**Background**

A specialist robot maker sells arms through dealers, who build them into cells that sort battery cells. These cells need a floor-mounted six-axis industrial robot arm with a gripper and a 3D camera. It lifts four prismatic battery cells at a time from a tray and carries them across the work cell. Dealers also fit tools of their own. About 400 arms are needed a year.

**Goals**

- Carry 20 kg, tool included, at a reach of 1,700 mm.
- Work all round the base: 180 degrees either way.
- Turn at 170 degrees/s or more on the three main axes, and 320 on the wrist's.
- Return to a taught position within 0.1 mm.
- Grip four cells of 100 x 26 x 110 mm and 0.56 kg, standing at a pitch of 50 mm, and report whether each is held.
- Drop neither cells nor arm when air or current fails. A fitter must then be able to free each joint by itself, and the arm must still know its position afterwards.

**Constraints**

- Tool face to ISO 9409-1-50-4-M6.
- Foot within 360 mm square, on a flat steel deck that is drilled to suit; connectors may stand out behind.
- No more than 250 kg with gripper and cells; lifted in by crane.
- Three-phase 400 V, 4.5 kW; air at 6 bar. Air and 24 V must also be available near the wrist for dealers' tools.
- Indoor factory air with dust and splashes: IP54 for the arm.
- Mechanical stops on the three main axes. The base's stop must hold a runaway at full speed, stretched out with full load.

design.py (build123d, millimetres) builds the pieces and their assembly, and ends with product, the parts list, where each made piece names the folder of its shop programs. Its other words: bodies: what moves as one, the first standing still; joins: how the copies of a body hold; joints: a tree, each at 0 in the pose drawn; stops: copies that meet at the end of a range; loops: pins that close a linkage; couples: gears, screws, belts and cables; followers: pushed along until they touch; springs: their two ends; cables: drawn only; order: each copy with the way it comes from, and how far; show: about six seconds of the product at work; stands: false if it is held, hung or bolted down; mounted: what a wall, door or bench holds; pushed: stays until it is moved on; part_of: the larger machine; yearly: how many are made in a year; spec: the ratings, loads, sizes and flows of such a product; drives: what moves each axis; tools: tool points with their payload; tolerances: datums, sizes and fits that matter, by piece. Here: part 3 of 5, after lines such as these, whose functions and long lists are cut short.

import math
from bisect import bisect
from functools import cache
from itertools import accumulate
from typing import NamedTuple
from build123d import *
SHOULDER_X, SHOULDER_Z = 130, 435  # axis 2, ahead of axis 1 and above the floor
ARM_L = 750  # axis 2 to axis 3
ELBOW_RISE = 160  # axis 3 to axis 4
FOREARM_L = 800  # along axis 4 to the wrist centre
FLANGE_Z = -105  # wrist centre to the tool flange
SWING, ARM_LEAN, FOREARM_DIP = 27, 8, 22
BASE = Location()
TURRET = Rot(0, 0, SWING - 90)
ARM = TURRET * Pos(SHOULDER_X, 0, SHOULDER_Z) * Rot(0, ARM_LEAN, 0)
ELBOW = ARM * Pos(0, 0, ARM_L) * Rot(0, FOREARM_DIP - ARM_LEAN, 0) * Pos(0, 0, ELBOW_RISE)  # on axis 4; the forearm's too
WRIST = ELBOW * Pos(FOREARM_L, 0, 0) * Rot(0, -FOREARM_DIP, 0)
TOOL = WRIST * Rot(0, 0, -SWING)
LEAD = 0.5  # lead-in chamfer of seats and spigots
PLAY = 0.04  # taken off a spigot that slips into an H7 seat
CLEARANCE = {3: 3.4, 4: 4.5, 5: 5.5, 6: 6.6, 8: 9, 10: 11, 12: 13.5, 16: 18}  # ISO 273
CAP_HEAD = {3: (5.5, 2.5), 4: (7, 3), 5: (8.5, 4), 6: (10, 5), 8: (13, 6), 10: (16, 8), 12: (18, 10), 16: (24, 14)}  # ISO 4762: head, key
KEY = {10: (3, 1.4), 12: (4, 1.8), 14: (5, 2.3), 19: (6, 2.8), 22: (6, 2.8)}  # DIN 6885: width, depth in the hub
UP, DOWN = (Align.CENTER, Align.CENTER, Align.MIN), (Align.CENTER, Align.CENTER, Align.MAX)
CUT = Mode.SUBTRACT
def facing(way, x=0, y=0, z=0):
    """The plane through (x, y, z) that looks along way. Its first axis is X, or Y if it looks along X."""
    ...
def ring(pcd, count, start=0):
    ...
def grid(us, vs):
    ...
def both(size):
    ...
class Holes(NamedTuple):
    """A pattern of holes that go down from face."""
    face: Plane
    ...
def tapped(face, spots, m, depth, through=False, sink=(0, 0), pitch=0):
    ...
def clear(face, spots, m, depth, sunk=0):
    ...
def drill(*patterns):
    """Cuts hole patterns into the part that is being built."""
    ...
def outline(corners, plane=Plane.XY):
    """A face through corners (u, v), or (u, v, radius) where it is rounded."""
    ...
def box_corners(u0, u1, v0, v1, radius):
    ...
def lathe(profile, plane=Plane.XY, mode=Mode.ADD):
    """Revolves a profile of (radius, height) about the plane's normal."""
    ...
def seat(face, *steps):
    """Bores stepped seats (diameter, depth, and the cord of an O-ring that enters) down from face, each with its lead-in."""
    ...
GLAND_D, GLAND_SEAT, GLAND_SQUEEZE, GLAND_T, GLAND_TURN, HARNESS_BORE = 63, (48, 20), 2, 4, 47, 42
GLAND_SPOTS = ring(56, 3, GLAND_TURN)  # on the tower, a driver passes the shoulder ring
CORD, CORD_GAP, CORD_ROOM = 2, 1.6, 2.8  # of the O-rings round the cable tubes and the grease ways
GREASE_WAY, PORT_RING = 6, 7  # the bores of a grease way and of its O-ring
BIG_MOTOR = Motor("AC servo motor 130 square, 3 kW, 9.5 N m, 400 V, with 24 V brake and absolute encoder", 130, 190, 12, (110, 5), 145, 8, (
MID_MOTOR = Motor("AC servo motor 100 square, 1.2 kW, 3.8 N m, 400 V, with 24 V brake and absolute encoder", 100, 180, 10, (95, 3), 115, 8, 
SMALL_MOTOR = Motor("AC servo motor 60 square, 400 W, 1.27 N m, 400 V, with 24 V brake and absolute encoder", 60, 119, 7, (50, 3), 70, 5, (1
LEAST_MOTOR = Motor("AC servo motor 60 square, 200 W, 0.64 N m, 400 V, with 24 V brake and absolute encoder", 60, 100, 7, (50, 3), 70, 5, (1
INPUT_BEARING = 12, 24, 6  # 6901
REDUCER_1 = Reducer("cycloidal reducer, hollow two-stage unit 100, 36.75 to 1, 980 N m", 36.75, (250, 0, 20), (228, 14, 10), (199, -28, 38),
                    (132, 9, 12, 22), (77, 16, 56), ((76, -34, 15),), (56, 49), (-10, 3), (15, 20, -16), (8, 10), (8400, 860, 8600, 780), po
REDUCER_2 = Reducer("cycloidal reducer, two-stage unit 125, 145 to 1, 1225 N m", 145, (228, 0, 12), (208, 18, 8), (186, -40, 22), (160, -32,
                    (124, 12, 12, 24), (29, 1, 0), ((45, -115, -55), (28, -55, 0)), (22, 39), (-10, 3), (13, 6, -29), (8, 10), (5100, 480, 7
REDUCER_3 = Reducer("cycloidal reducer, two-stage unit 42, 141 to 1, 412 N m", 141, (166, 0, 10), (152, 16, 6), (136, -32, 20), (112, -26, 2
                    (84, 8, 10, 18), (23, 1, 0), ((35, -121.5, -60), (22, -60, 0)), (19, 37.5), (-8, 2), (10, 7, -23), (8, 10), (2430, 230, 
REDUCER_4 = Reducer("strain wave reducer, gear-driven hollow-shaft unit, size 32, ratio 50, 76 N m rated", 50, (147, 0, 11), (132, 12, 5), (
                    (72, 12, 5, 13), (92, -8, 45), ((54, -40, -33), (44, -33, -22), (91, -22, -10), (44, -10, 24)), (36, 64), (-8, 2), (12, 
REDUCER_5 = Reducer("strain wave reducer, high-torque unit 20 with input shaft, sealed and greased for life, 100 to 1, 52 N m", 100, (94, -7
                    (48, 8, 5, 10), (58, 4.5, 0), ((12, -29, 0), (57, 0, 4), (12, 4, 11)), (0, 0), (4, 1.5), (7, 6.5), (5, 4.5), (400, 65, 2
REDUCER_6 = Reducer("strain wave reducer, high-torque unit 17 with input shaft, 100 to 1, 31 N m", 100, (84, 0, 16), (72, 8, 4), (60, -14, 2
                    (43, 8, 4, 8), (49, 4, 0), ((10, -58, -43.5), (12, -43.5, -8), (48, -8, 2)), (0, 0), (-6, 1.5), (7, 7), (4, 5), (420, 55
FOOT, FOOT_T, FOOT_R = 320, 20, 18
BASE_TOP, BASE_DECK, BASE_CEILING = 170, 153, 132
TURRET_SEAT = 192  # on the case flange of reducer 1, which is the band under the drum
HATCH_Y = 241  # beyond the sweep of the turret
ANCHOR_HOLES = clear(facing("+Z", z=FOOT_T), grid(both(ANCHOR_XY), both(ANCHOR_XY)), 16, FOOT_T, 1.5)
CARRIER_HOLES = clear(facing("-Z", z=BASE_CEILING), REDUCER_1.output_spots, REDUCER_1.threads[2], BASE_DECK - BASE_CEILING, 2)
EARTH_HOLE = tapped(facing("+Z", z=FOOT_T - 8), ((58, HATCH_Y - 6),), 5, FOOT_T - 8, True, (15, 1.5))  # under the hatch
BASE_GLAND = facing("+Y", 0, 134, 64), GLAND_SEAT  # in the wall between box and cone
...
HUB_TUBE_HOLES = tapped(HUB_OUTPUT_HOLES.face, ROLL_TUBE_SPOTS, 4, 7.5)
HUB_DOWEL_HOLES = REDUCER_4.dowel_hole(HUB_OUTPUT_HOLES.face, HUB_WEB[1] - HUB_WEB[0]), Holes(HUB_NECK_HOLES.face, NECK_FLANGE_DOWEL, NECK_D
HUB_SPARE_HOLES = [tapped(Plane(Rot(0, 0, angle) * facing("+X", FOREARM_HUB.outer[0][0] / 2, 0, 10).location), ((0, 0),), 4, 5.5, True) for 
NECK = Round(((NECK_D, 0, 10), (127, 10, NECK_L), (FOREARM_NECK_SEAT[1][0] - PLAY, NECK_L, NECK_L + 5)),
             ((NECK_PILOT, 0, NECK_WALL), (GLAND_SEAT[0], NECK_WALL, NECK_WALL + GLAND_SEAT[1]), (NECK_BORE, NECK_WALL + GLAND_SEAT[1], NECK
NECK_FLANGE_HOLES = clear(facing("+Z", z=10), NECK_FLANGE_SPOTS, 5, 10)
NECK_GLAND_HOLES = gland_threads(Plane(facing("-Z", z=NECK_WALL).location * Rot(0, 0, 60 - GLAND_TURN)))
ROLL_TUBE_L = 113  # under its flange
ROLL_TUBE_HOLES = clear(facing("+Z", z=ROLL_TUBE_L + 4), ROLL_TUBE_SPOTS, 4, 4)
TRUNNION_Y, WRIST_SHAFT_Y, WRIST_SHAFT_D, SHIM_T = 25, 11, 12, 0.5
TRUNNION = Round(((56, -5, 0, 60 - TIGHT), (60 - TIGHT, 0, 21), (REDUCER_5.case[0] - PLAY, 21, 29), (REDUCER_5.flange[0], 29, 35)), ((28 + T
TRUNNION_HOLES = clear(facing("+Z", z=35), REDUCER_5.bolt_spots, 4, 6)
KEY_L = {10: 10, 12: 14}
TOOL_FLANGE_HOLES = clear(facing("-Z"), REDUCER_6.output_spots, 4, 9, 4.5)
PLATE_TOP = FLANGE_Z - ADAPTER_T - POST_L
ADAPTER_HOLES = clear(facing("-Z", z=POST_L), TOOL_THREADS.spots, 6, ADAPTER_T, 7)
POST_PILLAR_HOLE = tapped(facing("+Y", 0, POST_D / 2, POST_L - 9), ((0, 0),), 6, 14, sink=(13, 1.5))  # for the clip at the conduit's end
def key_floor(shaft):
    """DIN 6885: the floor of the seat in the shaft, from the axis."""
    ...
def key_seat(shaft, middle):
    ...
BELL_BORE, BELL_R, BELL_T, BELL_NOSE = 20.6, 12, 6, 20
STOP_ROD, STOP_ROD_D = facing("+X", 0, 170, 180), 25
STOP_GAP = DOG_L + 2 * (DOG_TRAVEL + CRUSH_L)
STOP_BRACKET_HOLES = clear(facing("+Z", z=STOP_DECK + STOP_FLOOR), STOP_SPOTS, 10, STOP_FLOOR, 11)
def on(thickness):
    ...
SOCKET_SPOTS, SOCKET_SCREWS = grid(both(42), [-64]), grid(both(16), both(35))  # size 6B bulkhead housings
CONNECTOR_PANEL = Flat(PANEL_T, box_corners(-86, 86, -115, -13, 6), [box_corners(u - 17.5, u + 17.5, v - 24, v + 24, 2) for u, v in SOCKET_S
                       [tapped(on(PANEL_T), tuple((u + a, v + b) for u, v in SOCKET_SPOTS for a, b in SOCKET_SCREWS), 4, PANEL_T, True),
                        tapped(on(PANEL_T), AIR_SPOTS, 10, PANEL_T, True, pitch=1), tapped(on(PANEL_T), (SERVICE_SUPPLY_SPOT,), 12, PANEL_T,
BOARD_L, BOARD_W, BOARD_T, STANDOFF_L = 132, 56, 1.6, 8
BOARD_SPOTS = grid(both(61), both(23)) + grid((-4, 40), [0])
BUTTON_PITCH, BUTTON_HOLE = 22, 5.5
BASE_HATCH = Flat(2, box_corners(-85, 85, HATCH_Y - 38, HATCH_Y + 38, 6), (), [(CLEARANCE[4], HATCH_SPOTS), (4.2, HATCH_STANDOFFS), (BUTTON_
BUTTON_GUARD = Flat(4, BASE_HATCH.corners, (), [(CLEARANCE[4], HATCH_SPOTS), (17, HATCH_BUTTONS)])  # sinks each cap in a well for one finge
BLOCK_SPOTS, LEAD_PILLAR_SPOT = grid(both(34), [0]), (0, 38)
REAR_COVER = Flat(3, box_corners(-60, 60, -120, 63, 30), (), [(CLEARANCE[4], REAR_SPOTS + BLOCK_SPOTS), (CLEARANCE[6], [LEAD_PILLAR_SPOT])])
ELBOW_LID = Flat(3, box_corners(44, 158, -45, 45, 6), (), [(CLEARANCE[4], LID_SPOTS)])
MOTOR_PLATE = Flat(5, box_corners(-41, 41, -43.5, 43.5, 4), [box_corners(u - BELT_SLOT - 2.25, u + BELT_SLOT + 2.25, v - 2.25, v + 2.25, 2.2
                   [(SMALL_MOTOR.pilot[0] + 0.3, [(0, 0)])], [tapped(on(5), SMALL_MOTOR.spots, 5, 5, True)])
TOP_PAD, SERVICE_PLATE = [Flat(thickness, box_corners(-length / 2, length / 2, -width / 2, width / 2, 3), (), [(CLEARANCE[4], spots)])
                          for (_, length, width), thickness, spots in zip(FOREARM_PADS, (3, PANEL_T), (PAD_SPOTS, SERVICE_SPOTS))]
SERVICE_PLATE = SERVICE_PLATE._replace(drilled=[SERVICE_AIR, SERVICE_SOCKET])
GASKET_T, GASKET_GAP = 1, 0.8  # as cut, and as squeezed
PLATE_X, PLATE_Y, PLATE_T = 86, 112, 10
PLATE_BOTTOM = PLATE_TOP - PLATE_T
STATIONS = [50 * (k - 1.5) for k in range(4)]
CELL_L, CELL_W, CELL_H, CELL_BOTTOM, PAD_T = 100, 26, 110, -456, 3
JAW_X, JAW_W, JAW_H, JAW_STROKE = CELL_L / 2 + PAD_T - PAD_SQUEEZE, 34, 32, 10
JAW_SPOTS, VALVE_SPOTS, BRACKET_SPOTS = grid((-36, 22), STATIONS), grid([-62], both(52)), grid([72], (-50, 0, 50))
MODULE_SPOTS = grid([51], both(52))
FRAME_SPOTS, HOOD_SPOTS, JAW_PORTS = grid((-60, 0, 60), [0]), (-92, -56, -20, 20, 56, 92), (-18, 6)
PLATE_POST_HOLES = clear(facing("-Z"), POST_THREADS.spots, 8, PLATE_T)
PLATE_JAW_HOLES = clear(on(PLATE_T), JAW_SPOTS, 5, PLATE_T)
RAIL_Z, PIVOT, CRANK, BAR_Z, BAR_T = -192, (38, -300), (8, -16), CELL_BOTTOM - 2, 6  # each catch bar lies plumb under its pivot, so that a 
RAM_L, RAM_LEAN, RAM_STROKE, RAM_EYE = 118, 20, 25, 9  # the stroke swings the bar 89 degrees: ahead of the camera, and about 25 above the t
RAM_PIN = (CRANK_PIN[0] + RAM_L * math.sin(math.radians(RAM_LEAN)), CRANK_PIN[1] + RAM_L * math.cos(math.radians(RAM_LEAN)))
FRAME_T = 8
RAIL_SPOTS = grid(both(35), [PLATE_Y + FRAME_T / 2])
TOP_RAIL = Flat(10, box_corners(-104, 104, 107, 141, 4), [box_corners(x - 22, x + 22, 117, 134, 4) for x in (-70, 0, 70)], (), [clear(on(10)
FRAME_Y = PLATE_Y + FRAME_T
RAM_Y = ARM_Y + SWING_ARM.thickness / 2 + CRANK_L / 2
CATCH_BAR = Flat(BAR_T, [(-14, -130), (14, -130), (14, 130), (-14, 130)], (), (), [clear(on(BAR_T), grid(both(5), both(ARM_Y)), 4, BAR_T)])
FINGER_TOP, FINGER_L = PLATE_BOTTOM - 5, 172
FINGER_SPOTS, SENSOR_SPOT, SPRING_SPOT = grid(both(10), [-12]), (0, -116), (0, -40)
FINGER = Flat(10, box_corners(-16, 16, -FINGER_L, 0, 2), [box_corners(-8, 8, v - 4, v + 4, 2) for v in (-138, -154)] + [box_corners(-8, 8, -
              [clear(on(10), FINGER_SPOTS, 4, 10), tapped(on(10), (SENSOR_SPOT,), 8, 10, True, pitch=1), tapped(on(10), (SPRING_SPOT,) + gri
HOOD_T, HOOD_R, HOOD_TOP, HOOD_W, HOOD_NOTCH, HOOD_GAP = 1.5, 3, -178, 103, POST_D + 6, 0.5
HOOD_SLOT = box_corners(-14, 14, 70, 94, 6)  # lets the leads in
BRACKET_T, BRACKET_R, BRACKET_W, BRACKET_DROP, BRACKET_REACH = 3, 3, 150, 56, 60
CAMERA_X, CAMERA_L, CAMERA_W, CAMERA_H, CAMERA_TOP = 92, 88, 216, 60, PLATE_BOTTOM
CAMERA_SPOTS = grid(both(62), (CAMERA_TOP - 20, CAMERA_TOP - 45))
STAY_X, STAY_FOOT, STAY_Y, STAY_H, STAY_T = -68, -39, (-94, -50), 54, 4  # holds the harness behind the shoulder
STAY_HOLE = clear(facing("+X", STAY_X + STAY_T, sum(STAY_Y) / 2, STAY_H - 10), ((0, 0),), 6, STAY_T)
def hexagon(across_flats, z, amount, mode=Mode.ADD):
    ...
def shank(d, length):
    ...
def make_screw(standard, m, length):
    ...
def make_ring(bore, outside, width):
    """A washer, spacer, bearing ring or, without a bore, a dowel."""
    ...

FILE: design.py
def make_lock_nut():
    """ISO 7040 M6."""
    with BuildPart() as nut:
        hexagon(10, 0, 5.2)
        lathe([(0, 5.2), (4.7, 5.2), (4, 7), (0, 7)])
        Cylinder(3, 7, align=UP, mode=CUT)
    return nut.part


def make_buffer(d, high, *stud):
    with BuildPart() as buffer:
        lathe(shank(*stud) + [(d / 2, 0), (d / 2, high, 3), (0, high)])
        hexagon(8, high, -8, CUT)
    return buffer.part


CLIP_T = 2


def clip_eye(d):
    return Vector(d / 2 + 12, 0, d / 2 + CLIP_T + 2)


@cache
def make_clip(d):
    """DIN 3016 P-clip, 15 wide, with its screw hole at the origin."""
    eye = clip_eye(d)
    with BuildPart() as clip:
        with Locations(facing("-Y", *eye)):
            Cylinder(d / 2 + CLIP_T, 15)
        extrude(outline([(-6, 0), (6, 0), (9, 2.5), (eye.X, 2.5), (eye.X, 2.5 + CLIP_T), (8, 2.5 + CLIP_T), (5.5, CLIP_T), (-6, CLIP_T)], Plane.XZ), 7.5, both=True)
        with Locations(facing("-Y", *eye)):
            Cylinder(d / 2, 15, mode=CUT)
        Cylinder(CLEARANCE[6] / 2, 10, mode=CUT)
    return clip.part


CUFF_WALL, CUFF_FLARE = 3, 24


def make_cuff(d):
    """Lines a clip; its mouth opens along z, and lets a bundle of diameter d bend no tighter than 3 d."""
    r, bend = d / 2, 2.5 * d
    flare = lambda z: (r + bend - math.sqrt(bend ** 2 - z ** 2), 7.5 + z)
    with BuildPart() as cuff:
        with BuildSketch(Plane.XZ):
            with BuildLine():
                ThreePointArc(flare(0), flare(CUFF_FLARE / 2), lip := flare(CUFF_FLARE))
                Polyline(lip, (lip[0] + 2, lip[1]), (r + CUFF_WALL + 2, 7.5), (r + CUFF_WALL + 0.2, 7.5), (r + CUFF_WALL + 0.2, -9), (r, -9), flare(0))
            make_face()
        revolve(axis=Axis.Z)
    return cuff.part


SWING_SLOTS, SWING_CABLES = ring(30, 10) + ((0, 0),) + ring(17.4, 1, 162), (6, 10, 6, 10, 6, 6, 5, 9, 6, 9, 11, 3.5)  # across the swing tube
ROLL_SLOTS, ROLL_PACK, ROLL_CABLES = ring(22, 6) + ((0, 0),), ring(12.2, 6) + ((0, 0),), (4, 5, 6, 6, 6, 4, 6)  # in the neck's gland and in the roll tube
INLET_SLOTS, INLET_CABLES = ring(25, 6, 218)[:4] + ((0, 0),), (9, 5, 6, 6, 11)  # into the elbow
HARNESS_CLAMPS = {"Base": (SWING_SLOTS, SWING_CABLES, 1), "Swing": (SWING_SLOTS, SWING_CABLES, -1), "Elbow": (INLET_SLOTS, INLET_CABLES, -1), "Roll": (ROLL_SLOTS, ROLL_CABLES, 1)}


def make_harness_clamp(slots, cables, way):
    """A gland's insert as squeezed, its holes 0.4 under their cables; it is pushed in that way along z."""
    r, depth = GLAND_SEAT[0] / 2 + 0.2, GLAND_SEAT[1]
    with BuildPart() as clamp:
        lathe([(radius, way * z) for radius, z in ((0, -0.3), (r, -0.3), (r, depth - 1), (r - 0.5, depth), (0, depth))])
        for spot, d in zip(slots, cables):
            with Locations(spot):
                Cylinder(d / 2 - 0.2, 3 * depth, mode=CUT)
    return clamp.part


def make_hood_grommet():
    (x0, y0, r), _, (x1, y1, _), _ = HOOD_SLOT
    rim = lambda out: outline(box_corners(x0 - out, x1 + out, y0 - out, y1 + out, r + out), on(HOOD_TOP))
    with BuildPart() as grommet:
        extrude(rim(2.5), 1.5)
        extrude(rim(0.15), -4)
        extrude(rim(-2), 4, both=True, mode=CUT)
    return grommet.part


LUG_T, LUG_MOUTH = 0.8, facing("+Z", 6.8, 0, 19)


def make_earth_lug():
    with BuildPart() as lug:
        Cylinder(4.75, LUG_T, align=UP)
        extrude(outline([(0, 0), (6, 0), (6, 9), (6 - LUG_T, 9), (6 - LUG_T, LUG_T), (0, LUG_T)], Plane.XZ), 2.5, both=True)
        with Locations(LUG_MOUTH):
            Cylinder(2.45, 10.5, align=DOWN)
        Cylinder(2.65, 2 * LUG_T, mode=CUT)
    return lug.part


def make_button_cap():
    """Its plunger ends 0.2 over the switch, which is 5 high."""
    r, tip = BUTTON_HOLE / 2 + 0.3, 5.2 - STANDOFF_L
    with BuildPart() as cap:
        lathe([(0, tip), (1.3, tip), (1.3, 1.6), (1.9, 1.6), (1.9, -2.5), (r, -2.5), (r, 0), (4, 0), (4, 1), (3, 2.5), (0, 2.5)])
    return cap.part


ANCHOR_WASHER = 17, 30, 3
ANCHOR_GRIP = FOOT_T - ANCHOR_HOLES.sink[1] + ANCHOR_WASHER[2]


def make_anchor_screw():
    # ISO 4762 M16 x 45; the thread that goes on into the deck of the work cell is left off
    return make_screw("ISO4762", 16, ANCHOR_GRIP)


def make_air_fitting():
    with BuildPart() as fitting:
        lathe(shank(10, 6)[1:] + [(6, 0), (6, 9), (5, 9), (5, 11), (3, 11), (3, -6)])
        hexagon(13, 0, 4)
        Cylinder(3, 30, mode=CUT)
    return fitting.part


def make_round_socket():
    with BuildPart() as socket:
        lathe(shank(12, 9) + [(8, 0), (8, 14), (4.2, 14), (4.2, 6), (0, 6)])
        hexagon(19, 0, 4)
    return socket.part


@cache
def make_base_socket():
    with BuildPart() as socket:
        extrude(outline(box_corners(-21.5, 21.5, -40, 40, 4)), 4)
        extrude(outline(box_corners(-21, 21, -29, 29, 5)), 28)
        extrude(outline(box_corners(-17, 17, -23.5, 23.5, 2)), -14)
        extrude(outline(box_corners(-17, 17, -25, 25, 2), on(28)), -12, mode=CUT)
        drill(Holes(on(16), grid((-10, 0, 10), range(-18, 19, 12)), 3, 8), clear(on(4), SOCKET_SCREWS, 4, 4))
    return socket.part


BLOCK_THREADS = tapped(facing("-Z"), grid(both(34), [0]), 4, 11)


def make_connector_block():
    with BuildPart() as block:
        Box(82, 34, 12, align=UP)
        with Locations(on(12)), GridLocations(16, 0, 5, 1):
            Box(14, 28, 8, align=UP)
        drill(BLOCK_THREADS)
    return block.part


# ---------------------------------------------------------------- bought: motors and reducers
def motor_joints(motor):
    """Where stator and brake, and brake and encoder meet."""
    return -round(0.62 * motor.length), -round(0.84 * motor.length)


def power_plug(motor):
    """The mouth of the angled plug for winding and brake."""
    return facing("+Z", motor.plug, 0, 0.2 * motor.frame - motor.length / 2)


def encoder_plug(motor):
    return facing("+X", 0.76 * motor.plug, 0, -0.92 * motor.length)


def motor_body(motor, z0, z1):
    """The square frame, fluted at its corners for the screws."""
    half, flute = motor.frame / 2, motor.pcd / 2 / math.sqrt(2) - 0.7 * CAP_HEAD[motor.screw][0]
    quarter = [(half, -flute, half / 16), (half, flute, half / 16), (flute, flute, half / 9)]
    turned = lambda x, y, k: turned(-y, x, k - 1) if k else (x, y)
    extrude(outline([(*turned(x, y, k), r) for k in range(4) for x, y, r in quarter], on(z0)), z1 - z0)


def motor_shoulder(motor):
    return motor.pilot[1] * 1.5 + 0.5 * (motor.pilot[1] > 3)


def make_motor_stator(motor):
    half, (end, _) = motor.frame / 2, motor_joints(motor)
    with BuildPart() as stator:
        extrude(outline(box_corners(-half, half, -half, half, half / 6)), -motor.flange)
        Cylinder(motor.pilot[0] / 2 - PLAY / 2, motor.pilot[1], align=UP)
        motor_body(motor, end, -motor.flange)
        for way, x, y in (("-Y", 0, -half), ("+Y", 0, half), ("-X", -half, 0)):  # sunk panels
            with Locations(facing(way, x, y, (end - motor.flange) / 2)):
                Box(0.42 * motor.frame, -end - 2.6 * motor.flange, half / 25, align=DOWN, mode=CUT)
        with Locations(facing("+X", half - 1, 0, -motor.length / 2)):
            Cylinder(0.1 * motor.frame, motor.plug - half + 1 + 0.1 * motor.frame, align=UP)
        with Locations(power_plug(motor)):
            Cylinder(0.085 * motor.frame, 0.2 * motor.frame, align=DOWN)
        lathe([(0, end), (0.27 * motor.frame, end), (0.27 * motor.frame, -2 * motor.flange), (motor.shaft[0] / 2 + 1.6, -2 * motor.flange), (motor.shaft[0] / 2 + 1.6, 9), (0, 9)], mode=CUT)
        seat(on(motor.pilot[1]), motor.seal[1:])
        drill(clear(Plane.XY, motor.spots, motor.screw, motor.flange))
    return stator.part


def motor_end_thread(motor):
    return tapped(on(motor.shaft[1]), ((0, 0),), motor.screw, 2.5 * motor.screw)


def make_motor_rotor(motor):
    (d, length), (stator, brake), drum = motor.shaft, motor_joints(motor), 0.27 * motor.frame - 0.6
    r, shoulder = d / 2 + 1.5, motor_shoulder(motor)
    with BuildPart() as rotor:
        lathe([(0, brake - 4), (r, brake - 4), (r, stator + 3), (drum, stator + 3), (drum, -2 * motor.flange - 3), (r, -2 * motor.flange - 3), (r, shoulder),
               (d / 2 - 0.01, shoulder), (d / 2 - 0.01, length - LEAD), (d / 2 - LEAD, length), (0, length)])
        with Locations((key_floor(d), 0, (length + shoulder) / 2 + 1)):
            Box(KEY[d][0], KEY[d][0] - 0.02, length - shoulder - 6, align=(Align.MIN, Align.CENTER, Align.CENTER))
        drill(motor_end_thread(motor))
    return rotor.part


def make_motor_brake(motor):
    top, bottom = motor_joints(motor)
    with BuildPart() as brake:
        motor_body(motor, bottom, top)
        chamfer(brake.faces().sort_by(Axis.Z)[-1].edges(), 0.6)
        Cylinder(motor.shaft[0] / 2 + 1.6, motor.length, align=DOWN, mode=CUT)
    return brake.part


def make_motor_encoder(motor):
    top, r = motor_joints(motor)[1], 0.39 * motor.frame
    with BuildPart() as encoder:
        lathe([(0, -motor.length), (r - 1, -motor.length, r / 5), (r, top), (motor.shaft[0] / 2 + 2, top), (motor.shaft[0] / 2 + 2, top - 5), (0, top - 5)])
        with Locations(encoder_plug(motor)):
            Cylinder(0.06 * motor.frame, 0.76 * motor.plug - 0.3 * motor.frame, align=DOWN)
            Cylinder(0.075 * motor.frame, 0.12 * motor.frame, align=DOWN)  # its coupling nut
    return encoder.part


def bearing_rows(reducer):
    """Where each row of the main bearing begins."""
    return reducer.rows[1:]


def hollow_ring(bore, outside, z, width):
    extrude(Face(Wire.make_circle(outside / 2, on(z)), [Wire.make_circle(bore / 2, on(z))]), width, mode=CUT)


def o_ring_bore(reducer):
    """The floor of the groove, which stretches the ring by about 1%."""
    return reducer.case[0] - 1.6 * reducer.groove[1]


def o_ring_groove(reducer, middle):
    """The ring that is cut out for this reducer's O-ring: bore, outside, where it begins, width."""
    width = 1.4 * reducer.groove[1]
    return o_ring_bore(reducer), reducer.case[0] + 2, middle - width / 2, width


def make_reducer_case(reducer):
    (d, z0, z1), (flange, f0, f1), (out, floor, _), (at, _) = reducer.case, reducer.flange, reducer.output, reducer.groove
    through = max(step[0] for step in reducer.shaft if step[1] <= z0 < step[2])
    with BuildPart() as case:
        turn(Round(((d - PLAY, z0, z1),)))
        turn(Round(((flange, f0, f1),)))
        lathe([(0, z0), (through / 2 + 0.4, z0), (through / 2 + 0.4, floor - 0.3), (out / 2 + 0.3, floor - 0.3), (out / 2 + 0.3, z1), (0, z1)], mode=CUT)
        if reducer.nose:
            turn(Round((reducer.nose,), ((through + 0.8, *reducer.nose[1:]),)))
        for z in bearing_rows(reducer):
            hollow_ring(out, out + reducer.rows[0], z, reducer.rows[0])
        for z in reducer.journals:
            hollow_ring(*INPUT_BEARING[:2], z, INPUT_BEARING[2])
        hollow_ring(*o_ring_groove(reducer, at))
        drill(reducer.flange_holes)
        for u, v in reducer.port:  # where the grease comes in
            drill(Holes(on(floor), ((-u, -v),), 2 * GREASE_WAY, floor - z0))
    return case.part


def make_reducer_bearing(reducer):
    d, section = reducer.output[0], reducer.rows[0]
    return make_ring(d - section + 0.1, d + section, section)


def make_input_bearing():
    bore, outside, width = INPUT_BEARING
    return make_ring(bore + 0.1, outside, width)


def output_threads(reducer):
    return tapped(on(reducer.output[2]), reducer.output_spots, *reducer.threads[2:])


def make_reducer_output(reducer):
    (d, z0, z1), (room, ceiling, bore) = reducer.output, reducer.room
    with BuildPart() as output:
        turn(Round(((d - PLAY, z0, z1),)))
        lathe([(0, z0), (room / 2, z0), (room / 2, ceiling), (0, ceiling)], mode=CUT)
        if bore:
            Cylinder(bore / 2, 3 * z1, mode=CUT)
        for z in bearing_rows(reducer):
            hollow_ring(d - reducer.rows[0], d + 2, z - 0.05, reducer.rows[0] + 0.1)
        for z in reducer.journals:
            if z > ceiling:
                lathe([(0, ceiling), (INPUT_BEARING[1] / 2, ceiling), (INPUT_BEARING[1] / 2, z + INPUT_BEARING[2] + 0.5), (0, z + INPUT_BEARING[2] + 0.5)], mode=CUT)
        drill(output_threads(reducer), reducer.pin_head_hole)
        for spot in reducer.port:
            hollow_ring(2 * (math.hypot(*spot) - GREASE_WAY), d + 2, z0, min(bearing_rows(reducer)) - z0 - 1)
            drill(Holes(on(z1), (spot,), GREASE_WAY, z1 - z0))
    return output.part


INPUT_THREADS = {REDUCER_1: tapped(facing("-Z", z=REDUCER_1.shaft[0][1]), CENTRE_GEAR_HOLES.spots, 5, 12), REDUCER_4: tapped(facing("-Z", z=REDUCER_4.shaft[0][1]), ROLL_GEAR_HOLES.spots, 4, 7, True)}


def draw_hole(reducer):
    """For the screw that draws the input gear onto the motor's shaft."""
    length = -reducer.shaft[0][1] - reducer.bore[1]
    return clear(Plane.XY, ((0, 0),), 8, length, length - 20)


def input_key(reducer):
    d, end, _ = reducer.shaft[0]
    return d, end + 2 + KEY_L[d] / 2


def make_reducer_input(reducer):
    (d, end, step), (bore, depth) = reducer.shaft[0], reducer.bore
    with BuildPart() as shaft:
        turn(Round(((d - PLAY / 2, end, step), *reducer.shaft[1:])))
        if bore:
            with Locations((0, 0, end)):
                Cylinder(bore / 2, depth, align=UP, mode=CUT)
        if reducer in INPUT_THREADS:  # a gear is screwed on
            drill(INPUT_THREADS[reducer])
        elif bore:  # the motor's shaft is keyed in
            keyway(bore, end, end + depth)
            drill(draw_hole(reducer))
        else:  # a pulley or a mitre gear is keyed on
            key_seat(*input_key(reducer))
    return shaft.part


# ---------------------------------------------------------------- bought: belts, pulleys and mitre gears
BELT_PITCH, BELT_W, BELT_BACK, BELT_LAND, PULLEY_TEETH = 5, 9, 1.17, 0.57, 20  # HTD 5M
PULLEY_R = BELT_PITCH * PULLEY_TEETH / (2 * math.pi)
PULLEY_Y, PULLEY_HUB, PULLEY_HUB_L, PULLEY_L = LEDGE + 4.5, 26, 7.5, 20.5
BELT_Y = PULLEY_Y + (PULLEY_HUB_L + PULLEY_L) / 2
MITRE_MODULE, MITRE_TEETH, MITRE_BACK, MITRE_FACE, MITRE_HUB, MITRE_BORE = 1.5, 20, 26, 6, 22, 10

MITRE_HOLE = set_screw_hole(MITRE_HUB, MITRE_BORE, 4)


@cache
def make_pulley(bore):
    with BuildPart() as pulley:
        Cylinder(PULLEY_HUB / 2, PULLEY_HUB_L, align=UP)
        with Locations((0, 0, PULLEY_HUB_L), (0, 0, PULLEY_L - 1)):
            Cylinder(PULLEY_R + 2.5, 1, align=UP)
        with BuildSketch(on(PULLEY_HUB_L + 1)):
            Circle(PULLEY_R - BELT_LAND)
            with PolarLocations(PULLEY_R - BELT_LAND, PULLEY_TEETH):
                SlotOverall(4.4, 3.3, mode=CUT)
        extrude(amount=PULLEY_L - PULLEY_HUB_L - 2)
        Cylinder(bore / 2, PULLEY_L, align=UP, mode=CUT)
        keyway(bore, 0, PULLEY_L)
        drill(set_screw_hole(PULLEY_HUB, bore, PULLEY_HUB_L / 2))
    return pulley.part


def make_belt(centres):
    def along(s, out):
        """s along the pitch line from the top of the first pulley, out beyond it."""
        lap, s = divmod(s, centres + math.pi * PULLEY_R)
        angle = max(s - centres, 0) / PULLEY_R
        x, y = min(s, centres) + (PULLEY_R + out) * math.sin(angle), (PULLEY_R + out) * math.cos(angle)
        return (centres - x, -y, -BELT_W / 2) if lap % 2 else (x, y, -BELT_W / 2)

    tooth = [(-1.6, 0), (-1.1, 1.5), (0, 2), (1.1, 1.5), (1.6, 0)]
    inside = [along(k * BELT_PITCH + u, -BELT_LAND - depth) for k in range(1, 2 * centres // BELT_PITCH + PULLEY_TEETH + 1) for u, depth in tooth]
    with BuildPart() as belt:
        with BuildSketch(on(-BELT_W / 2)):
            with Locations((centres / 2, 0)):
                SlotCenterToCenter(centres, 2 * (PULLEY_R + BELT_BACK))
        extrude(amount=BELT_W)
        extrude(Face(Wire.make_polygon(inside)), BELT_W, dir=(0, 0, 1), mode=CUT)
    return belt.part


def make_mitre_gear():
    """The hub's end is z = 0 and the cones' apex z = MITRE_BACK."""
    # The spiral teeth are drawn straight
    pitch, s = MITRE_MODULE * MITRE_TEETH / 2, math.sqrt(0.5)
    cone, toe = pitch / s, 1 - MITRE_FACE * s / pitch
    back = [(pitch + (r - cone) * s, MITRE_BACK - pitch + (r - cone) * s, a / s) for r, a in involute(MITRE_MODULE, MITRE_TEETH / s)]  # the flank on the back cone
    rays = [Vector(r * math.cos(t := 2 * math.pi * k / MITRE_TEETH + way * (a - 0.001)), r * math.sin(t), z - MITRE_BACK) for k in range(MITRE_TEETH) for way in (-1, 1) for r, z, a in back[::-2 * way]]
    (root_r, root_z, _), (tip_r, tip_z, _) = back[0], back[-1]
    inward = lambda r, z: (r * toe, MITRE_BACK + (z - MITRE_BACK) * toe)
    with BuildPart() as gear:
        add(Solid.make_loft([Wire.make_polygon([Vector(0, 0, MITRE_BACK) + ray * (depth / -ray.Z) for ray in rays]) for depth in (pitch + 3, pitch - 7)], ruled=True))
        lathe([(0, root_z - 0.5), (root_r - 0.5, root_z - 0.5), (tip_r + 1, tip_z + 1), inward(tip_r + 1, tip_z + 1), inward(root_r + 0.5, root_z + 0.5), (0, inward(root_r, root_z + 0.5)[1])], mode=Mode.INTERSECT)
        Cylinder(MITRE_HUB / 2, root_z, align=UP)
        Cylinder(MITRE_BORE / 2, MITRE_BACK, align=UP, mode=CUT)
        keyway(MITRE_BORE, 0, MITRE_BACK)
        drill(MITRE_HOLE)
    return gear.part


# ---------------------------------------------------------------- bought: the gripper's units, in the tool's frame
JAW_RODS, JAW_END = grid([0], (PLATE_BOTTOM - 14, PLATE_BOTTOM - 26)), JAW_X - 20
JAW_BODY_THREADS = [tapped(facing("+Z", z=PLATE_BOTTOM), tuple((x, 0) for x, _ in JAW_SPOTS[::len(STATIONS)]), 5, 8), tapped(facing("-X", -JAW_X, 0, FINGER_TOP), grid(both(10), [12]), 4, 10)]
JAW_SLIDE_THREADS = tapped(facing("+X", JAW_X, 0, FINGER_TOP), FINGER_SPOTS, 4, 8, True)
CAMERA_THREADS = tapped(facing("-X", CAMERA_X), tuple((y, -z) for y, z in CAMERA_SPOTS), 5, 10)
CAMERA_PLUGS = grid([CAMERA_X + 42], (54, 74))
VALVE_H, RAM_PORTS = 36, (-14, -57)
SUPPLY_PORTS = [tapped(facing(way, VALVE_SPOTS[0][0] - 12, y, PLATE_TOP + 6), ((0, 0),), 5, 6) for way, y in (("+Y", 58), ("-Y", -58))]  # for the check valve and the pressure switch
CHECK_VALVE_L, MODULE_L = 22, 116
SWITCH_W, SWITCH_L, JAW_SWITCH = 4, 26, Vector(10, 10, PLATE_BOTTOM - JAW_H)
# Without air a spring keeps each jaw shut with 22 N, and its two pads hold 26 N: nearly five times the cell's weight
SPRING_WIRE, SPRING_D, SPRING_TURNS, SPRING_FREE, SPRING_POST = 1, 8, 25, 54, 12  # the coil's mean diameter; between the hooks; to the post's eye
SPRING_Z, SPRING_END = FINGER_TOP + SPRING_SPOT[1], JAW_X - SPRING_POST


def make_jaw_body():
    with BuildPart() as body:
        extrude(outline(box_corners(-JAW_W / 2, JAW_W / 2, PLATE_BOTTOM - JAW_H, PLATE_BOTTOM, 2), facing("+X", -JAW_X)), JAW_X + JAW_END)
        with Locations((0, JAW_SWITCH.Y, JAW_SWITCH.Z)):  # the switch's slot
            Box(2 * JAW_X, SWITCH_W, SWITCH_W, align=UP, mode=CUT)
        drill(Holes(facing("+X", JAW_END), JAW_RODS, 6.1, 60), Holes(JAW_BODY_THREADS[0].face, grid(JAW_PORTS, [0]), 4, 5), *JAW_BODY_THREADS)
    return body.part


def make_jaw_slide():
    with BuildPart() as slide:
        extrude(outline(box_corners(-JAW_W / 2, JAW_W / 2, PLATE_BOTTOM - JAW_H, PLATE_BOTTOM - 4, 2), facing("+X", JAW_X)), -8)
        with Locations(facing("+X", JAW_X - 8)), Locations(*JAW_RODS):
            Cylinder(3, 66, align=DOWN)
        drill(JAW_SLIDE_THREADS)
    return slide.part


def make_ram_barrel():
    """A short air cylinder of 16 bore that hangs by its eye, at the origin."""
    with BuildPart() as ram:
        lathe([(0, -8), (10, -8), (10, -20), (8.65, -20), (8.65, -51), (10, -51), (10, -63), (3.05, -63), (3.05, -11), (0, -11)])
        extrude(outline([(-8, -9), (8, -9), (8, 8, 7.9), (-8, 8, 7.9)], Plane.XZ), RAM_EYE / 2, both=True)
        with Locations(*[facing("-X", -8, 0, z) for z in RAM_PORTS]):
            Cylinder(4, 10, align=UP)  # push-in fittings
        lathe([(0, 0), (3, 0), (3, 5), (5.5, 5), (5.5, 10, 1.5), (0, 10)], facing("+X", 8, 0, RAM_PORTS[0]))  # the throttle's knob
        drill(Holes(facing("+Y", y=RAM_EYE / 2), ((0, 0),), 6, RAM_EYE))
    return ram.part


def make_ram_rod():
    with BuildPart() as rod:
        lathe([(0, -13 - RAM_STROKE), (3, -13 - RAM_STROKE), (3, 28 - RAM_L), (RAM_EYE / 2 - 0.1, 28 - RAM_L), (RAM_EYE / 2 - 0.1, 7 - RAM_L), (0, 7 - RAM_L)])
        with Locations(facing("+Y", z=-RAM_L)):
            Cylinder(10, RAM_EYE)
            Cylinder(3, RAM_EYE, mode=CUT)
    return rod.part


def make_jaw_switch():
    with BuildPart() as switch:
        Box(SWITCH_L, SWITCH_W, SWITCH_W, align=UP)
    return switch.part


RAM_SWITCH = Vector(0, -8.65 - 1 - SWITCH_W / 2, -36)  # between barrel and side frame


def make_ram_switch():
    with BuildPart() as switch:
        with Locations((0, 0, RAM_SWITCH.Z)):
            Cylinder(10, 8)
            Cylinder(8.65, 8, mode=CUT)
        with Locations(RAM_SWITCH):
            Box(SWITCH_W, SWITCH_W, SWITCH_L)
    return switch.part


def make_spring_post():
    with BuildPart() as post:
        lathe(shank(4, 8) + [(0, 0)])
        hexagon(7, 0, 3)
        Box(1.5, 5, SPRING_POST + 3, align=UP)
        with Locations(facing("+X", z=SPRING_POST - 0.75)):
            Cylinder(1.25, 2, mode=CUT)
    return post.part


def make_jaw_spring():
    """Along z; each end curves out to a hook."""
    r, half = SPRING_D / 2, SPRING_END - 1.75 * SPRING_D
    with BuildPart() as spring:
        with BuildLine() as wire:
            coil = Helix(2 * half / SPRING_TURNS, 2 * half, r, (0, 0, -half))
            for end, way in ((0, -1), (1, 1)):
                hook = ThreePointArc((0, way * r, way * (SPRING_END - r)), (0, 0, way * SPRING_END), (0, -way * r, way * (SPRING_END - r)))
                Spline(coil @ end, hook @ 0, tangents=(way * (coil % end), hook % 0))
        with BuildSketch(Plane(hook @ 1, z_dir=hook % 1)) as section:
            Circle(SPRING_WIRE / 2)
        sweep(section.sketch, wire.wire())
    return spring.part


def make_port_unit(length):
    """A check valve or pressure switch on an M5 stud."""
    with BuildPart() as unit:
        lathe(shank(5, 5) + [(5, 0), (5, length, 1), (0, length)])
        hexagon(10, 0, 5)
    return unit.part


def make_input_module():
    with BuildPart() as module:
        with Locations((MODULE_SPOTS[0][0], 0, PLATE_TOP)):
            Box(30, MODULE_L, 12, align=UP)
            Box(30, MODULE_L - 24, 24, align=UP)
        drill(clear(facing("+Z", z=PLATE_TOP + 12), MODULE_SPOTS, 4, 12))
    return module.part


def make_sensor():
    with BuildPart() as sensor:
        lathe(shank(8, 10) + [(0, 0)])
        extrude(outline(box_corners(-9, 9, -7, 7, 2)), 4)
    return sensor.part


def make_valve_island():
    with BuildPart() as island:
        with Locations((VALVE_SPOTS[0][0], 0, PLATE_TOP)):
            Box(40, 116, 12, align=UP)
            with GridLocations(0, 15, 1, 6):
                Box(38, 14, VALVE_H, align=UP)
        drill(clear(facing("+Z", z=PLATE_TOP + 12), VALVE_SPOTS, 4, 12), *SUPPLY_PORTS)
    return island.part


def make_camera():
    half, x1, bottom = CAMERA_W / 2, CAMERA_X + CAMERA_L, CAMERA_TOP - CAMERA_H
    with BuildPart() as camera:
        extrude(outline([(CAMERA_X, 8 - half), (CAMERA_X + 10, -half - 4, 3), (x1 - 10, -half - 4, 3), (x1, 6 - half, 3), (x1, half - 6, 3), (x1 - 10, half + 4, 3), (CAMERA_X + 10, half + 4, 3), (CAMERA_X, half - 8)], on(bottom)), CAMERA_H)
        chamfer(camera.faces().filter_by(Axis.Z).edges(), 1.5)
        extrude(outline(box_corners(CAMERA_X + 8, x1 - 8, -74, 84, 8), on(CAMERA_TOP)), 7, taper=20)
        with Locations(*[(CAMERA_X + 4, y, CAMERA_TOP - 2) for y in range(-72, 84, 8)]):  # cooling fins
            Box(8, 3, 8, align=UP)
        for y in both(half - 6):  # the seams of the end caps
            with BuildSketch(facing("+Y", CAMERA_X + CAMERA_L / 2, y, CAMERA_TOP - CAMERA_H / 2)):
                Rectangle(CAMERA_L + 2, CAMERA_H + 2)
                Rectangle(CAMERA_L - 2, CAMERA_H - 2, mode=CUT)
            extrude(amount=0.5, both=True, mode=CUT)
        for x, y in CAMERA_PLUGS:  # power and network plugs
            lathe([(0, 0), (6, 0), (6, 34), (3.5, 44), (0, 44)], facing("+Z", x, y, CAMERA_TOP + 5))
        drill(CAMERA_THREADS, Holes(on(CAMERA_TOP), grid((CAMERA_X + 20, x1 - 18), both(half - 12)), 6, 3), Holes(facing("-Z", z=bottom), grid([CAMERA_X + CAMERA_L / 2], (-78, 0, 78)), 34, 3))
    return camera.part


def make_cell():
    with BuildPart() as cell:
        extrude(outline(box_corners(-CELL_L / 2, CELL_L / 2, -CELL_W / 2, CELL_W / 2, 2)), CELL_H)
        with Locations(on(CELL_H)), GridLocations(CELL_L - 36, 0, 2, 1):
            Box(18, 14, 3, align=UP)
    return cell.part


# ---------------------------------------------------------------- where things lie
def at(frame, way, x=0, y=0, z=0, turn=0):
    return frame * facing(way, x, y, z).location * Rot(0, 0, turn)


def seats(frame, *patterns):
    return [frame * place for holes in patterns for place in holes.seats]


def heads(frame, spots, z=0):
    return [frame * Pos(u, v, z) for u, v in spots]


SWING_MESH = Rot(0, 0, 180 / SWING_GEAR)  # a gap of the centre gear faces the pinion
MITRE_MESH = FOREARM_DIP + 180 / MITRE_TEETH
CASE_1, CASE_2, CASE_3 = TURRET * TURRET_SWING_SEAT[0].location, TURRET * TURRET_REDUCER_SEAT[0].location, ELBOW * ELBOW_REDUCER_3_SEAT[0].location
CASE_4, CASE_5, CASE_6 = at(ELBOW, "+X", ELBOW_FRONT), at(ELBOW, "+Y", FOREARM_L, -CHEEK_SEAT), at(WRIST, "-Z", z=WRIST_BOTTOM)
MOTOR_1, MOTOR_2 = TURRET * MOTOR_1_FACE.location * Rot(180, 0, 0), at(TURRET, "-Y", SHOULDER_X, MOTOR_2_Y, SHOULDER_Z, -90)
MOTOR_3, MOTOR_4 = at(ELBOW, "-Y", 0, MOTOR_3_Y, -ELBOW_RISE), at(ELBOW, "+X", MOTOR_4_X, 0, MOTOR_4_Z, 90)
MOTOR_5, MOTOR_6 = at(ELBOW, "-Y", MOTOR_5_X, -LEDGE, 0, 180), at(ELBOW, "+Y", MOTOR_6_X, LEDGE, 0, 180)
REDUCERS = [(CASE_1, REDUCER_1), (CASE_2, REDUCER_2), (CASE_3, REDUCER_3), (CASE_4, REDUCER_4), (CASE_5, REDUCER_5), (CASE_6, REDUCER_6)]
OUTPUTS = [at(BASE, "-Z", z=TURRET_SEAT), at(ARM, "-Y", y=RING_FACE), at(ARM, "-Y", 0, ELBOW_RING_FACE, ARM_L), CASE_4, at(WRIST, "+Y", y=-CHEEK_SEAT), at(TOOL, "-Z", z=WRIST_BOTTOM)]
GREASE_PLUGS = (seats(TURRET, SHOULDER_PLUG_HOLE, SWING_PLUG_HOLE) + seats(ARM, *ARM_OUTLET_HOLES) + seats(ELBOW, ELBOW_PLUG_HOLE, ROLL_PLUG_HOLE, ROLL_OUTLET_HOLE)
                + SWING_OUTLET_HOLE.seats)
PORT_RINGS = [floor * Pos(0, 0, CORD_GAP / 2) for floor in BASE_PORT.seats + seats(ARM, *ARM_PORTS)]
WRIST_PLUGS = seats(WRIST, *WRIST_PLUG_HOLES)
ELBOW_BUFFER_AT = seats(ELBOW, ELBOW_LUG_HOLE)[0]
CRUSH_SLEEVES = [STOP_ROD.location * Rot(0, turn, 0) * Pos(0, 0, -STOP_GAP / 2) for turn in (0, 180)]
EARTH_LUGS = EARTH_HOLE.seats + seats(ARM, ARM_EARTH_HOLE)
SWING_TUBE_AT = Pos(0, 0, BASE_CEILING - 3)
BASE_CLAMP_AT, SWING_CLAMP_AT = BASE_GLAND[0].location * Rot(180, 0, 67), TURRET * Pos(0, 0, TOWER_TOP)
CENTRE_GEAR_AT = TURRET * SWING_MESH * Pos(0, 0, TURRET_SEAT - REDUCER_1.shaft[0][1] - CENTRE_GEAR.inner[0][2])
SWING_PINION_AT, ROLL_PINION_AT = MOTOR_1 * Pos(0, 0, motor_shoulder(BIG_MOTOR)), MOTOR_4 * Pos(0, 0, motor_shoulder(SMALL_MOTOR))
ROLL_GEAR_AT = CASE_4 * Pos(0, 0, REDUCER_4.shaft[0][1] - ROLL_GEAR_BLANK.inner[0][2])
HUB_AT, NECK_AT = at(ELBOW, "+X", HUB_X), at(ELBOW, "+X", NECK_REAR)
ROLL_TUBE_AT, ROLL_CLAMP_AT = HUB_AT * HUB_TUBE_HOLES.face.location * Pos(0, 0, -ROLL_TUBE_L), NECK_AT * Pos(0, 0, NECK.inner[1][1])
GLANDS = [BASE_GLAND[0].location, SWING_CLAMP_AT, ELBOW * ELBOW_INLET.location, NECK_AT * NECK_GLAND_HOLES.face.location]
BELL_AT = ELBOW * ELBOW_BELL_HOLES.face.location
NECK_DOWELS = seats(HUB_AT, HUB_DOWEL_HOLES[1]) + seats(ELBOW, FOREARM_DOWEL_HOLE)
TRUNNION_AT, WRIST_SHAFT_AT = at(ELBOW, "+Y", FOREARM_L, TRUNNION_Y), at(ELBOW, "+Y", FOREARM_L, WRIST_SHAFT_Y)
MOTOR_PULLEYS = [motor * Pos(0, 0, PULLEY_Y - LEDGE) for motor in (MOTOR_5, MOTOR_6)]
WRIST_PULLEYS = [at(ELBOW, "-Y", FOREARM_L, -PULLEY_Y), at(ELBOW, "+Y", FOREARM_L, PULLEY_Y)]
MITRES = [at(ELBOW, "-Y", FOREARM_L, MITRE_BACK), WRIST * Pos(0, 0, -MITRE_BACK) * Rot(0, 0, MITRE_MESH)]
INPUT_6 = CASE_6 * Rot(0, 0, -MITRE_MESH)
SHAFT_BEARINGS = [TRUNNION_AT * Pos(0, 0, z) for z in (TRUNNION.inner[1][1] - 8, TRUNNION.inner[1][2])]
SIDES = [at(ELBOW, "-Y", y=-SIDE), at(ELBOW, "+Y", y=SIDE)]
ON_GASKET = Pos(0, 0, GASKET_GAP)
COVERS = [side * ON_GASKET for side in SIDES]
TOP_FACES = [ELBOW * holes.face.location for holes in FOREARM_TOP_HOLES]
TOP_PLATES = [TOP_FACES[0], TOP_FACES[1] * ON_GASKET, TOP_FACES[2]]
PANEL_AT, HATCH_AT = BASE_PANEL_HOLES.face.location * ON_GASKET, BASE_HATCH_HOLES.face.location * ON_GASKET
BOARD_AT = HATCH_AT * Pos(0, HATCH_Y, BASE_HATCH.thickness - STANDOFF_L) * Rot(180, 0, 0)
REAR_AT, LID_AT = ELBOW * ELBOW_REAR_HOLES.face.location * ON_GASKET, ELBOW * ELBOW_LID_HOLES.face.location * ON_GASKET
BLOCK_AT = REAR_AT * Pos(0, BLOCK_SPOTS[0][1]) * Rot(180, 0, 0)
STAY_AT = TURRET * TURRET_STAY_HOLES.face.location
FLANGE_AT, ADAPTER_AT, PLATE_AT = TOOL * Pos(0, 0, FLANGE_Z), TOOL * Pos(0, 0, PLATE_TOP), TOOL * Pos(0, 0, PLATE_BOTTOM)
CONDUIT_D, GUIDE_D, SLEEVE_D, HARNESS_D, LEADS_D = 44, 52, 36, 30, 12
CUFF_D = HARNESS_D + 2 * CUFF_WALL
ARM_CLIP_SEATS = seats(ARM, *ARM_CLAMP_HOLES)
PILLARS = {  # length, feet
    "Arm pillar": (30, [place * Pos(0, 0, CLIP_T) for place in ARM_CLIP_SEATS]), "Post pillar": (20, seats(ADAPTER_AT, POST_PILLAR_HOLE)),
    "Lead pillar": (50, [REAR_AT * Pos(*LEAD_PILLAR_SPOT) * Rot(180, 0, 0)])}
ARM_PILLAR_TOPS, (POST_PILLAR_TOP,), (LEAD_PILLAR_TOP,) = [[foot * Pos(0, 0, length) for foot in feet] for length, feet in PILLARS.values()]
CONDUIT_CLIPS = [ARM_PILLAR_TOPS[0] * Rot(0, 0, 10), ARM_PILLAR_TOPS[1] * Rot(0, 0, -20), POST_PILLAR_TOP * Rot(0, 0, 143)]
# The conduit slides in its guides, so that elbow, roll and wrist share one bow of slack, and swing and shoulder another.
CONDUIT_GUIDES = [seats(ELBOW, FOREARM_CLAMP_HOLE)[0] * Rot(0, 0, 225), seats(TURRET, TURRET_GUIDE_HOLE)[0] * Rot(0, 0, 115)]
HARNESS_CLIPS = [seats(STAY_AT, STAY_HOLE)[0] * Rot(0, 0, 140), *[place * Rot(0, 0, turn) for place, turn in zip(ARM_CLIP_SEATS, (195, 170))], seats(ELBOW, ELBOW_CLAMP_HOLE)[0] * Rot(0, 0, -30)]
CUFFS = [at(clip, way, *clip_eye(CUFF_D)) for clip, way in zip(HARNESS_CLIPS, ("+Y", "+Y", "-Y", "-Y"))]  # each opens toward its joint
LEAD_CLIP = LEAD_PILLAR_TOP * Rot(0, 0, 180)
HALVES = [TOOL, TOOL * Rot(0, 0, 180)]  # front and rear, or left and right
FRAMES = [at(half, "-Y", y=FRAME_Y) for half in HALVES]
RAILS = [half * Pos(0, 0, RAIL_Z) for half in HALVES]
CORNERS = [(half, way, side) for half in HALVES for way, side in (("+Y", 1), ("-Y", -1))]
BARS = [half * Pos(PIVOT[0], 0, BAR_Z - BAR_T) for half in HALVES]
RAMS = [half * Pos(RAM_PIN[0], side * RAM_Y, RAM_PIN[1]) * Rot(0, RAM_LEAN, 0) for half, _, side in CORNERS]
JAWS = [TOOL * Pos(0, y) for y in STATIONS]
FRONT_FINGERS, REAR_FINGERS = [[at(jaw * Rot(0, 0, turn), "+X", JAW_X, 0, FINGER_TOP) for jaw in JAWS] for turn in (0, 180)]
SPRINGS = [at(jaw, "+X", z=SPRING_Z, turn=90) for jaw in JAWS]
CHECK_VALVE_AT, PRESSURE_SWITCH_AT = seats(TOOL, *SUPPLY_PORTS)


def pins(spot, y):
    """The same place (x, z) at the gripper's four corners, looking outward."""
    return [at(half, way, spot[0], side * y, spot[1]) for half, way, side in CORNERS]


def bolt_heads(frame, reducer):
    return seats(frame, reducer.flange_holes)


def motor_heads(frame, motor):
    return heads(frame * Rot(180, 0, 0), motor.spots, motor.flange)


CAP, BUTTON = "ISO4762", "ISO7380"
SCREWS = {  # standard, thread, length, where the heads bear
    "Swing carrier screw": (CAP, 12, 35, CARRIER_HOLES.seats),
    "Stop screw": (CAP, 10, 25, STOP_BRACKET_HOLES.seats),
    "Gland screw": (CAP, 3, 10, [head for face in GLANDS for head in heads(face, GLAND_SPOTS, GLAND_T)]),
    "Swing tube screw": (CAP, 5, 12, seats(SWING_TUBE_AT, SWING_TUBE_HOLES)),
    "Earth screw": (CAP, 5, 10, [lug * Pos(0, 0, LUG_T) for lug in EARTH_LUGS]),
    "Panel screw": (CAP, 5, 12, heads(PANEL_AT, PANEL_SPOTS, CONNECTOR_PANEL.thickness)),
    "Socket screw": (CAP, 4, 8, heads(PANEL_AT, CONNECTOR_PANEL.drilled[0].spots, CONNECTOR_PANEL.thickness + 4)),
    "Hatch screw": (BUTTON, 4, 14, heads(HATCH_AT, HATCH_SPOTS, BASE_HATCH.thickness + BUTTON_GUARD.thickness)),
    "Board screw": (CAP, 3, 6, heads(BOARD_AT, BOARD_SPOTS, BOARD_T)),
    "Swing case screw": (CAP, 10, 25, bolt_heads(CASE_1, REDUCER_1)),
    "Centre gear screw": (CAP, 5, 25, seats(CENTRE_GEAR_AT, CENTRE_GEAR_HOLES)),
    "Pinion screw": (CAP, 8, 20, [SWING_PINION_AT * Pos(0, 0, SWING_PINION_BLANK.outer[1][2] + 3)]),
    "Swing motor screw": (CAP, 8, 25, motor_heads(MOTOR_1, BIG_MOTOR)),
    "Shoulder ring screw": (CAP, 8, 30, bolt_heads(CASE_2, REDUCER_2)),
    "Shoulder motor screw": (CAP, 8, 30, motor_heads(MOTOR_2, BIG_MOTOR)),
    "Draw screw": (CAP, 8, 35, seats(CASE_2, draw_hole(REDUCER_2)) + seats(CASE_3, draw_hole(REDUCER_3))),
    "Stay screw": (CAP, 6, 14, heads(STAY_AT, TURRET_STAY_HOLES.spots, STAY_T)),
    "Harness clip screw": (CAP, 6, 14, [HARNESS_CLIPS[0] * Pos(0, 0, CLIP_T)]),
    "Shoulder hub screw": (CAP, 12, 40, seats(ARM, ARM_HUB_HOLES[0])),
    "Elbow hub screw": (CAP, 10, 30, seats(ARM, ARM_HUB_HOLES[1])),
    "Arm clip screw": (CAP, 6, 12, [clip * Pos(0, 0, CLIP_T) for clip in CONDUIT_CLIPS[:2]]),
    "Elbow ring screw": (CAP, 6, 25, bolt_heads(CASE_3, REDUCER_3)),
    "Elbow motor screw": (CAP, 8, 25, motor_heads(MOTOR_3, MID_MOTOR)),
    "Roll case screw": (CAP, 5, 25, bolt_heads(CASE_4, REDUCER_4)),
    "Roll gear screw": (CAP, 4, 14, seats(ROLL_GEAR_AT, ROLL_GEAR_HOLES)),

    "Roll motor screw": (CAP, 5, 16, motor_heads(MOTOR_4, SMALL_MOTOR)),
    "Rear cover screw": (BUTTON, 4, 10, heads(REAR_AT, REAR_SPOTS, REAR_COVER.thickness)),
    "Block screw": (BUTTON, 4, 12, heads(REAR_AT, BLOCK_SPOTS, REAR_COVER.thickness)),
    "Lid screw": (BUTTON, 4, 12, heads(LID_AT, LID_SPOTS, ELBOW_LID.thickness)),
    "Sleeve clip screw": (CAP, 6, 10, [HARNESS_CLIPS[3] * Pos(0, 0, CLIP_T)]),
    "Lead clip screw": (CAP, 6, 10, [LEAD_CLIP * Pos(0, 0, CLIP_T)]),
    "Bell screw": (CAP, 4, 12, heads(BELL_AT, ELBOW_BELL_HOLES.spots, BELL_T)),
    "Blanking screw": (BUTTON, 4, 5, seats(TURRET, TURRET_SPARE_HOLE) + seats(HUB_AT, *HUB_SPARE_HOLES)),
    "Hub screw": (CAP, 5, 20, seats(HUB_AT, HUB_OUTPUT_HOLES)),
    "Roll tube screw": (CAP, 4, 10, seats(ROLL_TUBE_AT, ROLL_TUBE_HOLES)),
    "Neck ring screw": (CAP, 5, 20, seats(NECK_AT, NECK_FLANGE_HOLES)),
    "Forearm screw": (CAP, 8, 35, seats(ELBOW, FOREARM_NECK_HOLES)),
    "Guide screw": (CAP, 6, 14, [guide * Pos(0, 0, CLIP_T) for guide in CONDUIT_GUIDES]),
    "Bend motor screw": (CAP, 5, 12, motor_heads(MOTOR_5, SMALL_MOTOR)),
    "Twist motor screw": (CAP, 5, 12, motor_heads(MOTOR_6, LEAST_MOTOR)),
    "Bend plate screw": (CAP, 4, 12, heads(MOTOR_5, PLATE_SPOTS, MOTOR_PLATE.thickness)),
    "Twist plate screw": (CAP, 4, 12, heads(MOTOR_6, PLATE_SPOTS, MOTOR_PLATE.thickness)),
    "Bend case screw": (CAP, 4, 16, heads(CASE_5 * Rot(180, 0, 0), REDUCER_5.bolt_spots, -REDUCER_5.flange[1])),
    "Trunnion screw": (CAP, 4, 12, seats(TRUNNION_AT, TRUNNION_HOLES)),
    "Right cover screw": (CAP, 4, 14, seats(COVERS[0], COVER_HOLES)),
    "Left cover screw": (CAP, 4, 14, seats(COVERS[1], COVER_HOLES)),
    "Crown screw": (BUTTON, 3, 5, [head for cover in COVERS for head in seats(cover, CROWN_HOLES)]),
    "Top plate screw": (BUTTON, 4, 12, [head for place, holes, plate in zip(TOP_PLATES, FOREARM_TOP_HOLES, (TOP_PAD, SERVICE_PLATE, TOP_PAD)) for head in heads(place, holes.spots, plate.thickness)]),
    "Wrist screw": (CAP, 5, 16, seats(WRIST, WRIST_OUTPUT_HOLES)),
    "Twist case screw": (CAP, 4, 25, bolt_heads(CASE_6, REDUCER_6)),
    "Flange screw": (CAP, 4, 10, seats(FLANGE_AT, TOOL_FLANGE_HOLES)),
    "Adapter screw": (CAP, 6, 20, seats(ADAPTER_AT, ADAPTER_HOLES)),
    "Post clip screw": (CAP, 6, 12, [CONDUIT_CLIPS[2] * Pos(0, 0, CLIP_T)]),
    "Post screw": (CAP, 8, 25, seats(PLATE_AT, PLATE_POST_HOLES)),
    "Jaw screw": (CAP, 5, 16, seats(PLATE_AT, PLATE_JAW_HOLES)),
    "Valve screw": (CAP, 4, 20, heads(TOOL, VALVE_SPOTS + MODULE_SPOTS, PLATE_TOP + 12)),
    "Front finger screw": (CAP, 4, 16, [head for finger in FRONT_FINGERS for head in heads(finger, FINGER_SPOTS, FINGER.thickness)]),
    "Rear finger screw": (CAP, 4, 16, [head for finger in REAR_FINGERS for head in heads(finger, FINGER_SPOTS, FINGER.thickness)]),
    "Bracket screw": (CAP, 5, 12, heads(at(TOOL, "-Z", z=PLATE_BOTTOM), BRACKET_SPOTS, BRACKET_T)),
    "Camera screw": (CAP, 5, 10, [place * Pos(0, 0, BRACKET_T) for place in seats(TOOL, CAMERA_THREADS)]),
    "Hood screw": (BUTTON, 3, 8, [head for half in HALVES for head in heads(at(half, "+X", PLATE_X, 0, PLATE_TOP - PLATE_T / 2), grid(HOOD_SPOTS, [0]), HOOD_T)]),
    "Frame screw": (CAP, 5, 20, [head for half in HALVES for head in heads(at(half, "+Y", 0, PLATE_Y, PLATE_TOP - PLATE_T / 2), FRAME_SPOTS, FRAME_T)]),
    "Rail screw": (CAP, 4, 16, [head for rail in RAILS for head in heads(rail, RAIL_SPOTS, TOP_RAIL.thickness)]),
    "Bar screw": (CAP, 4, 14, [head for bar in BARS for head in heads(bar * Rot(180, 0, 0), CATCH_BAR.drilled[0].spots)]),
}
SET_SCREW_L = 6
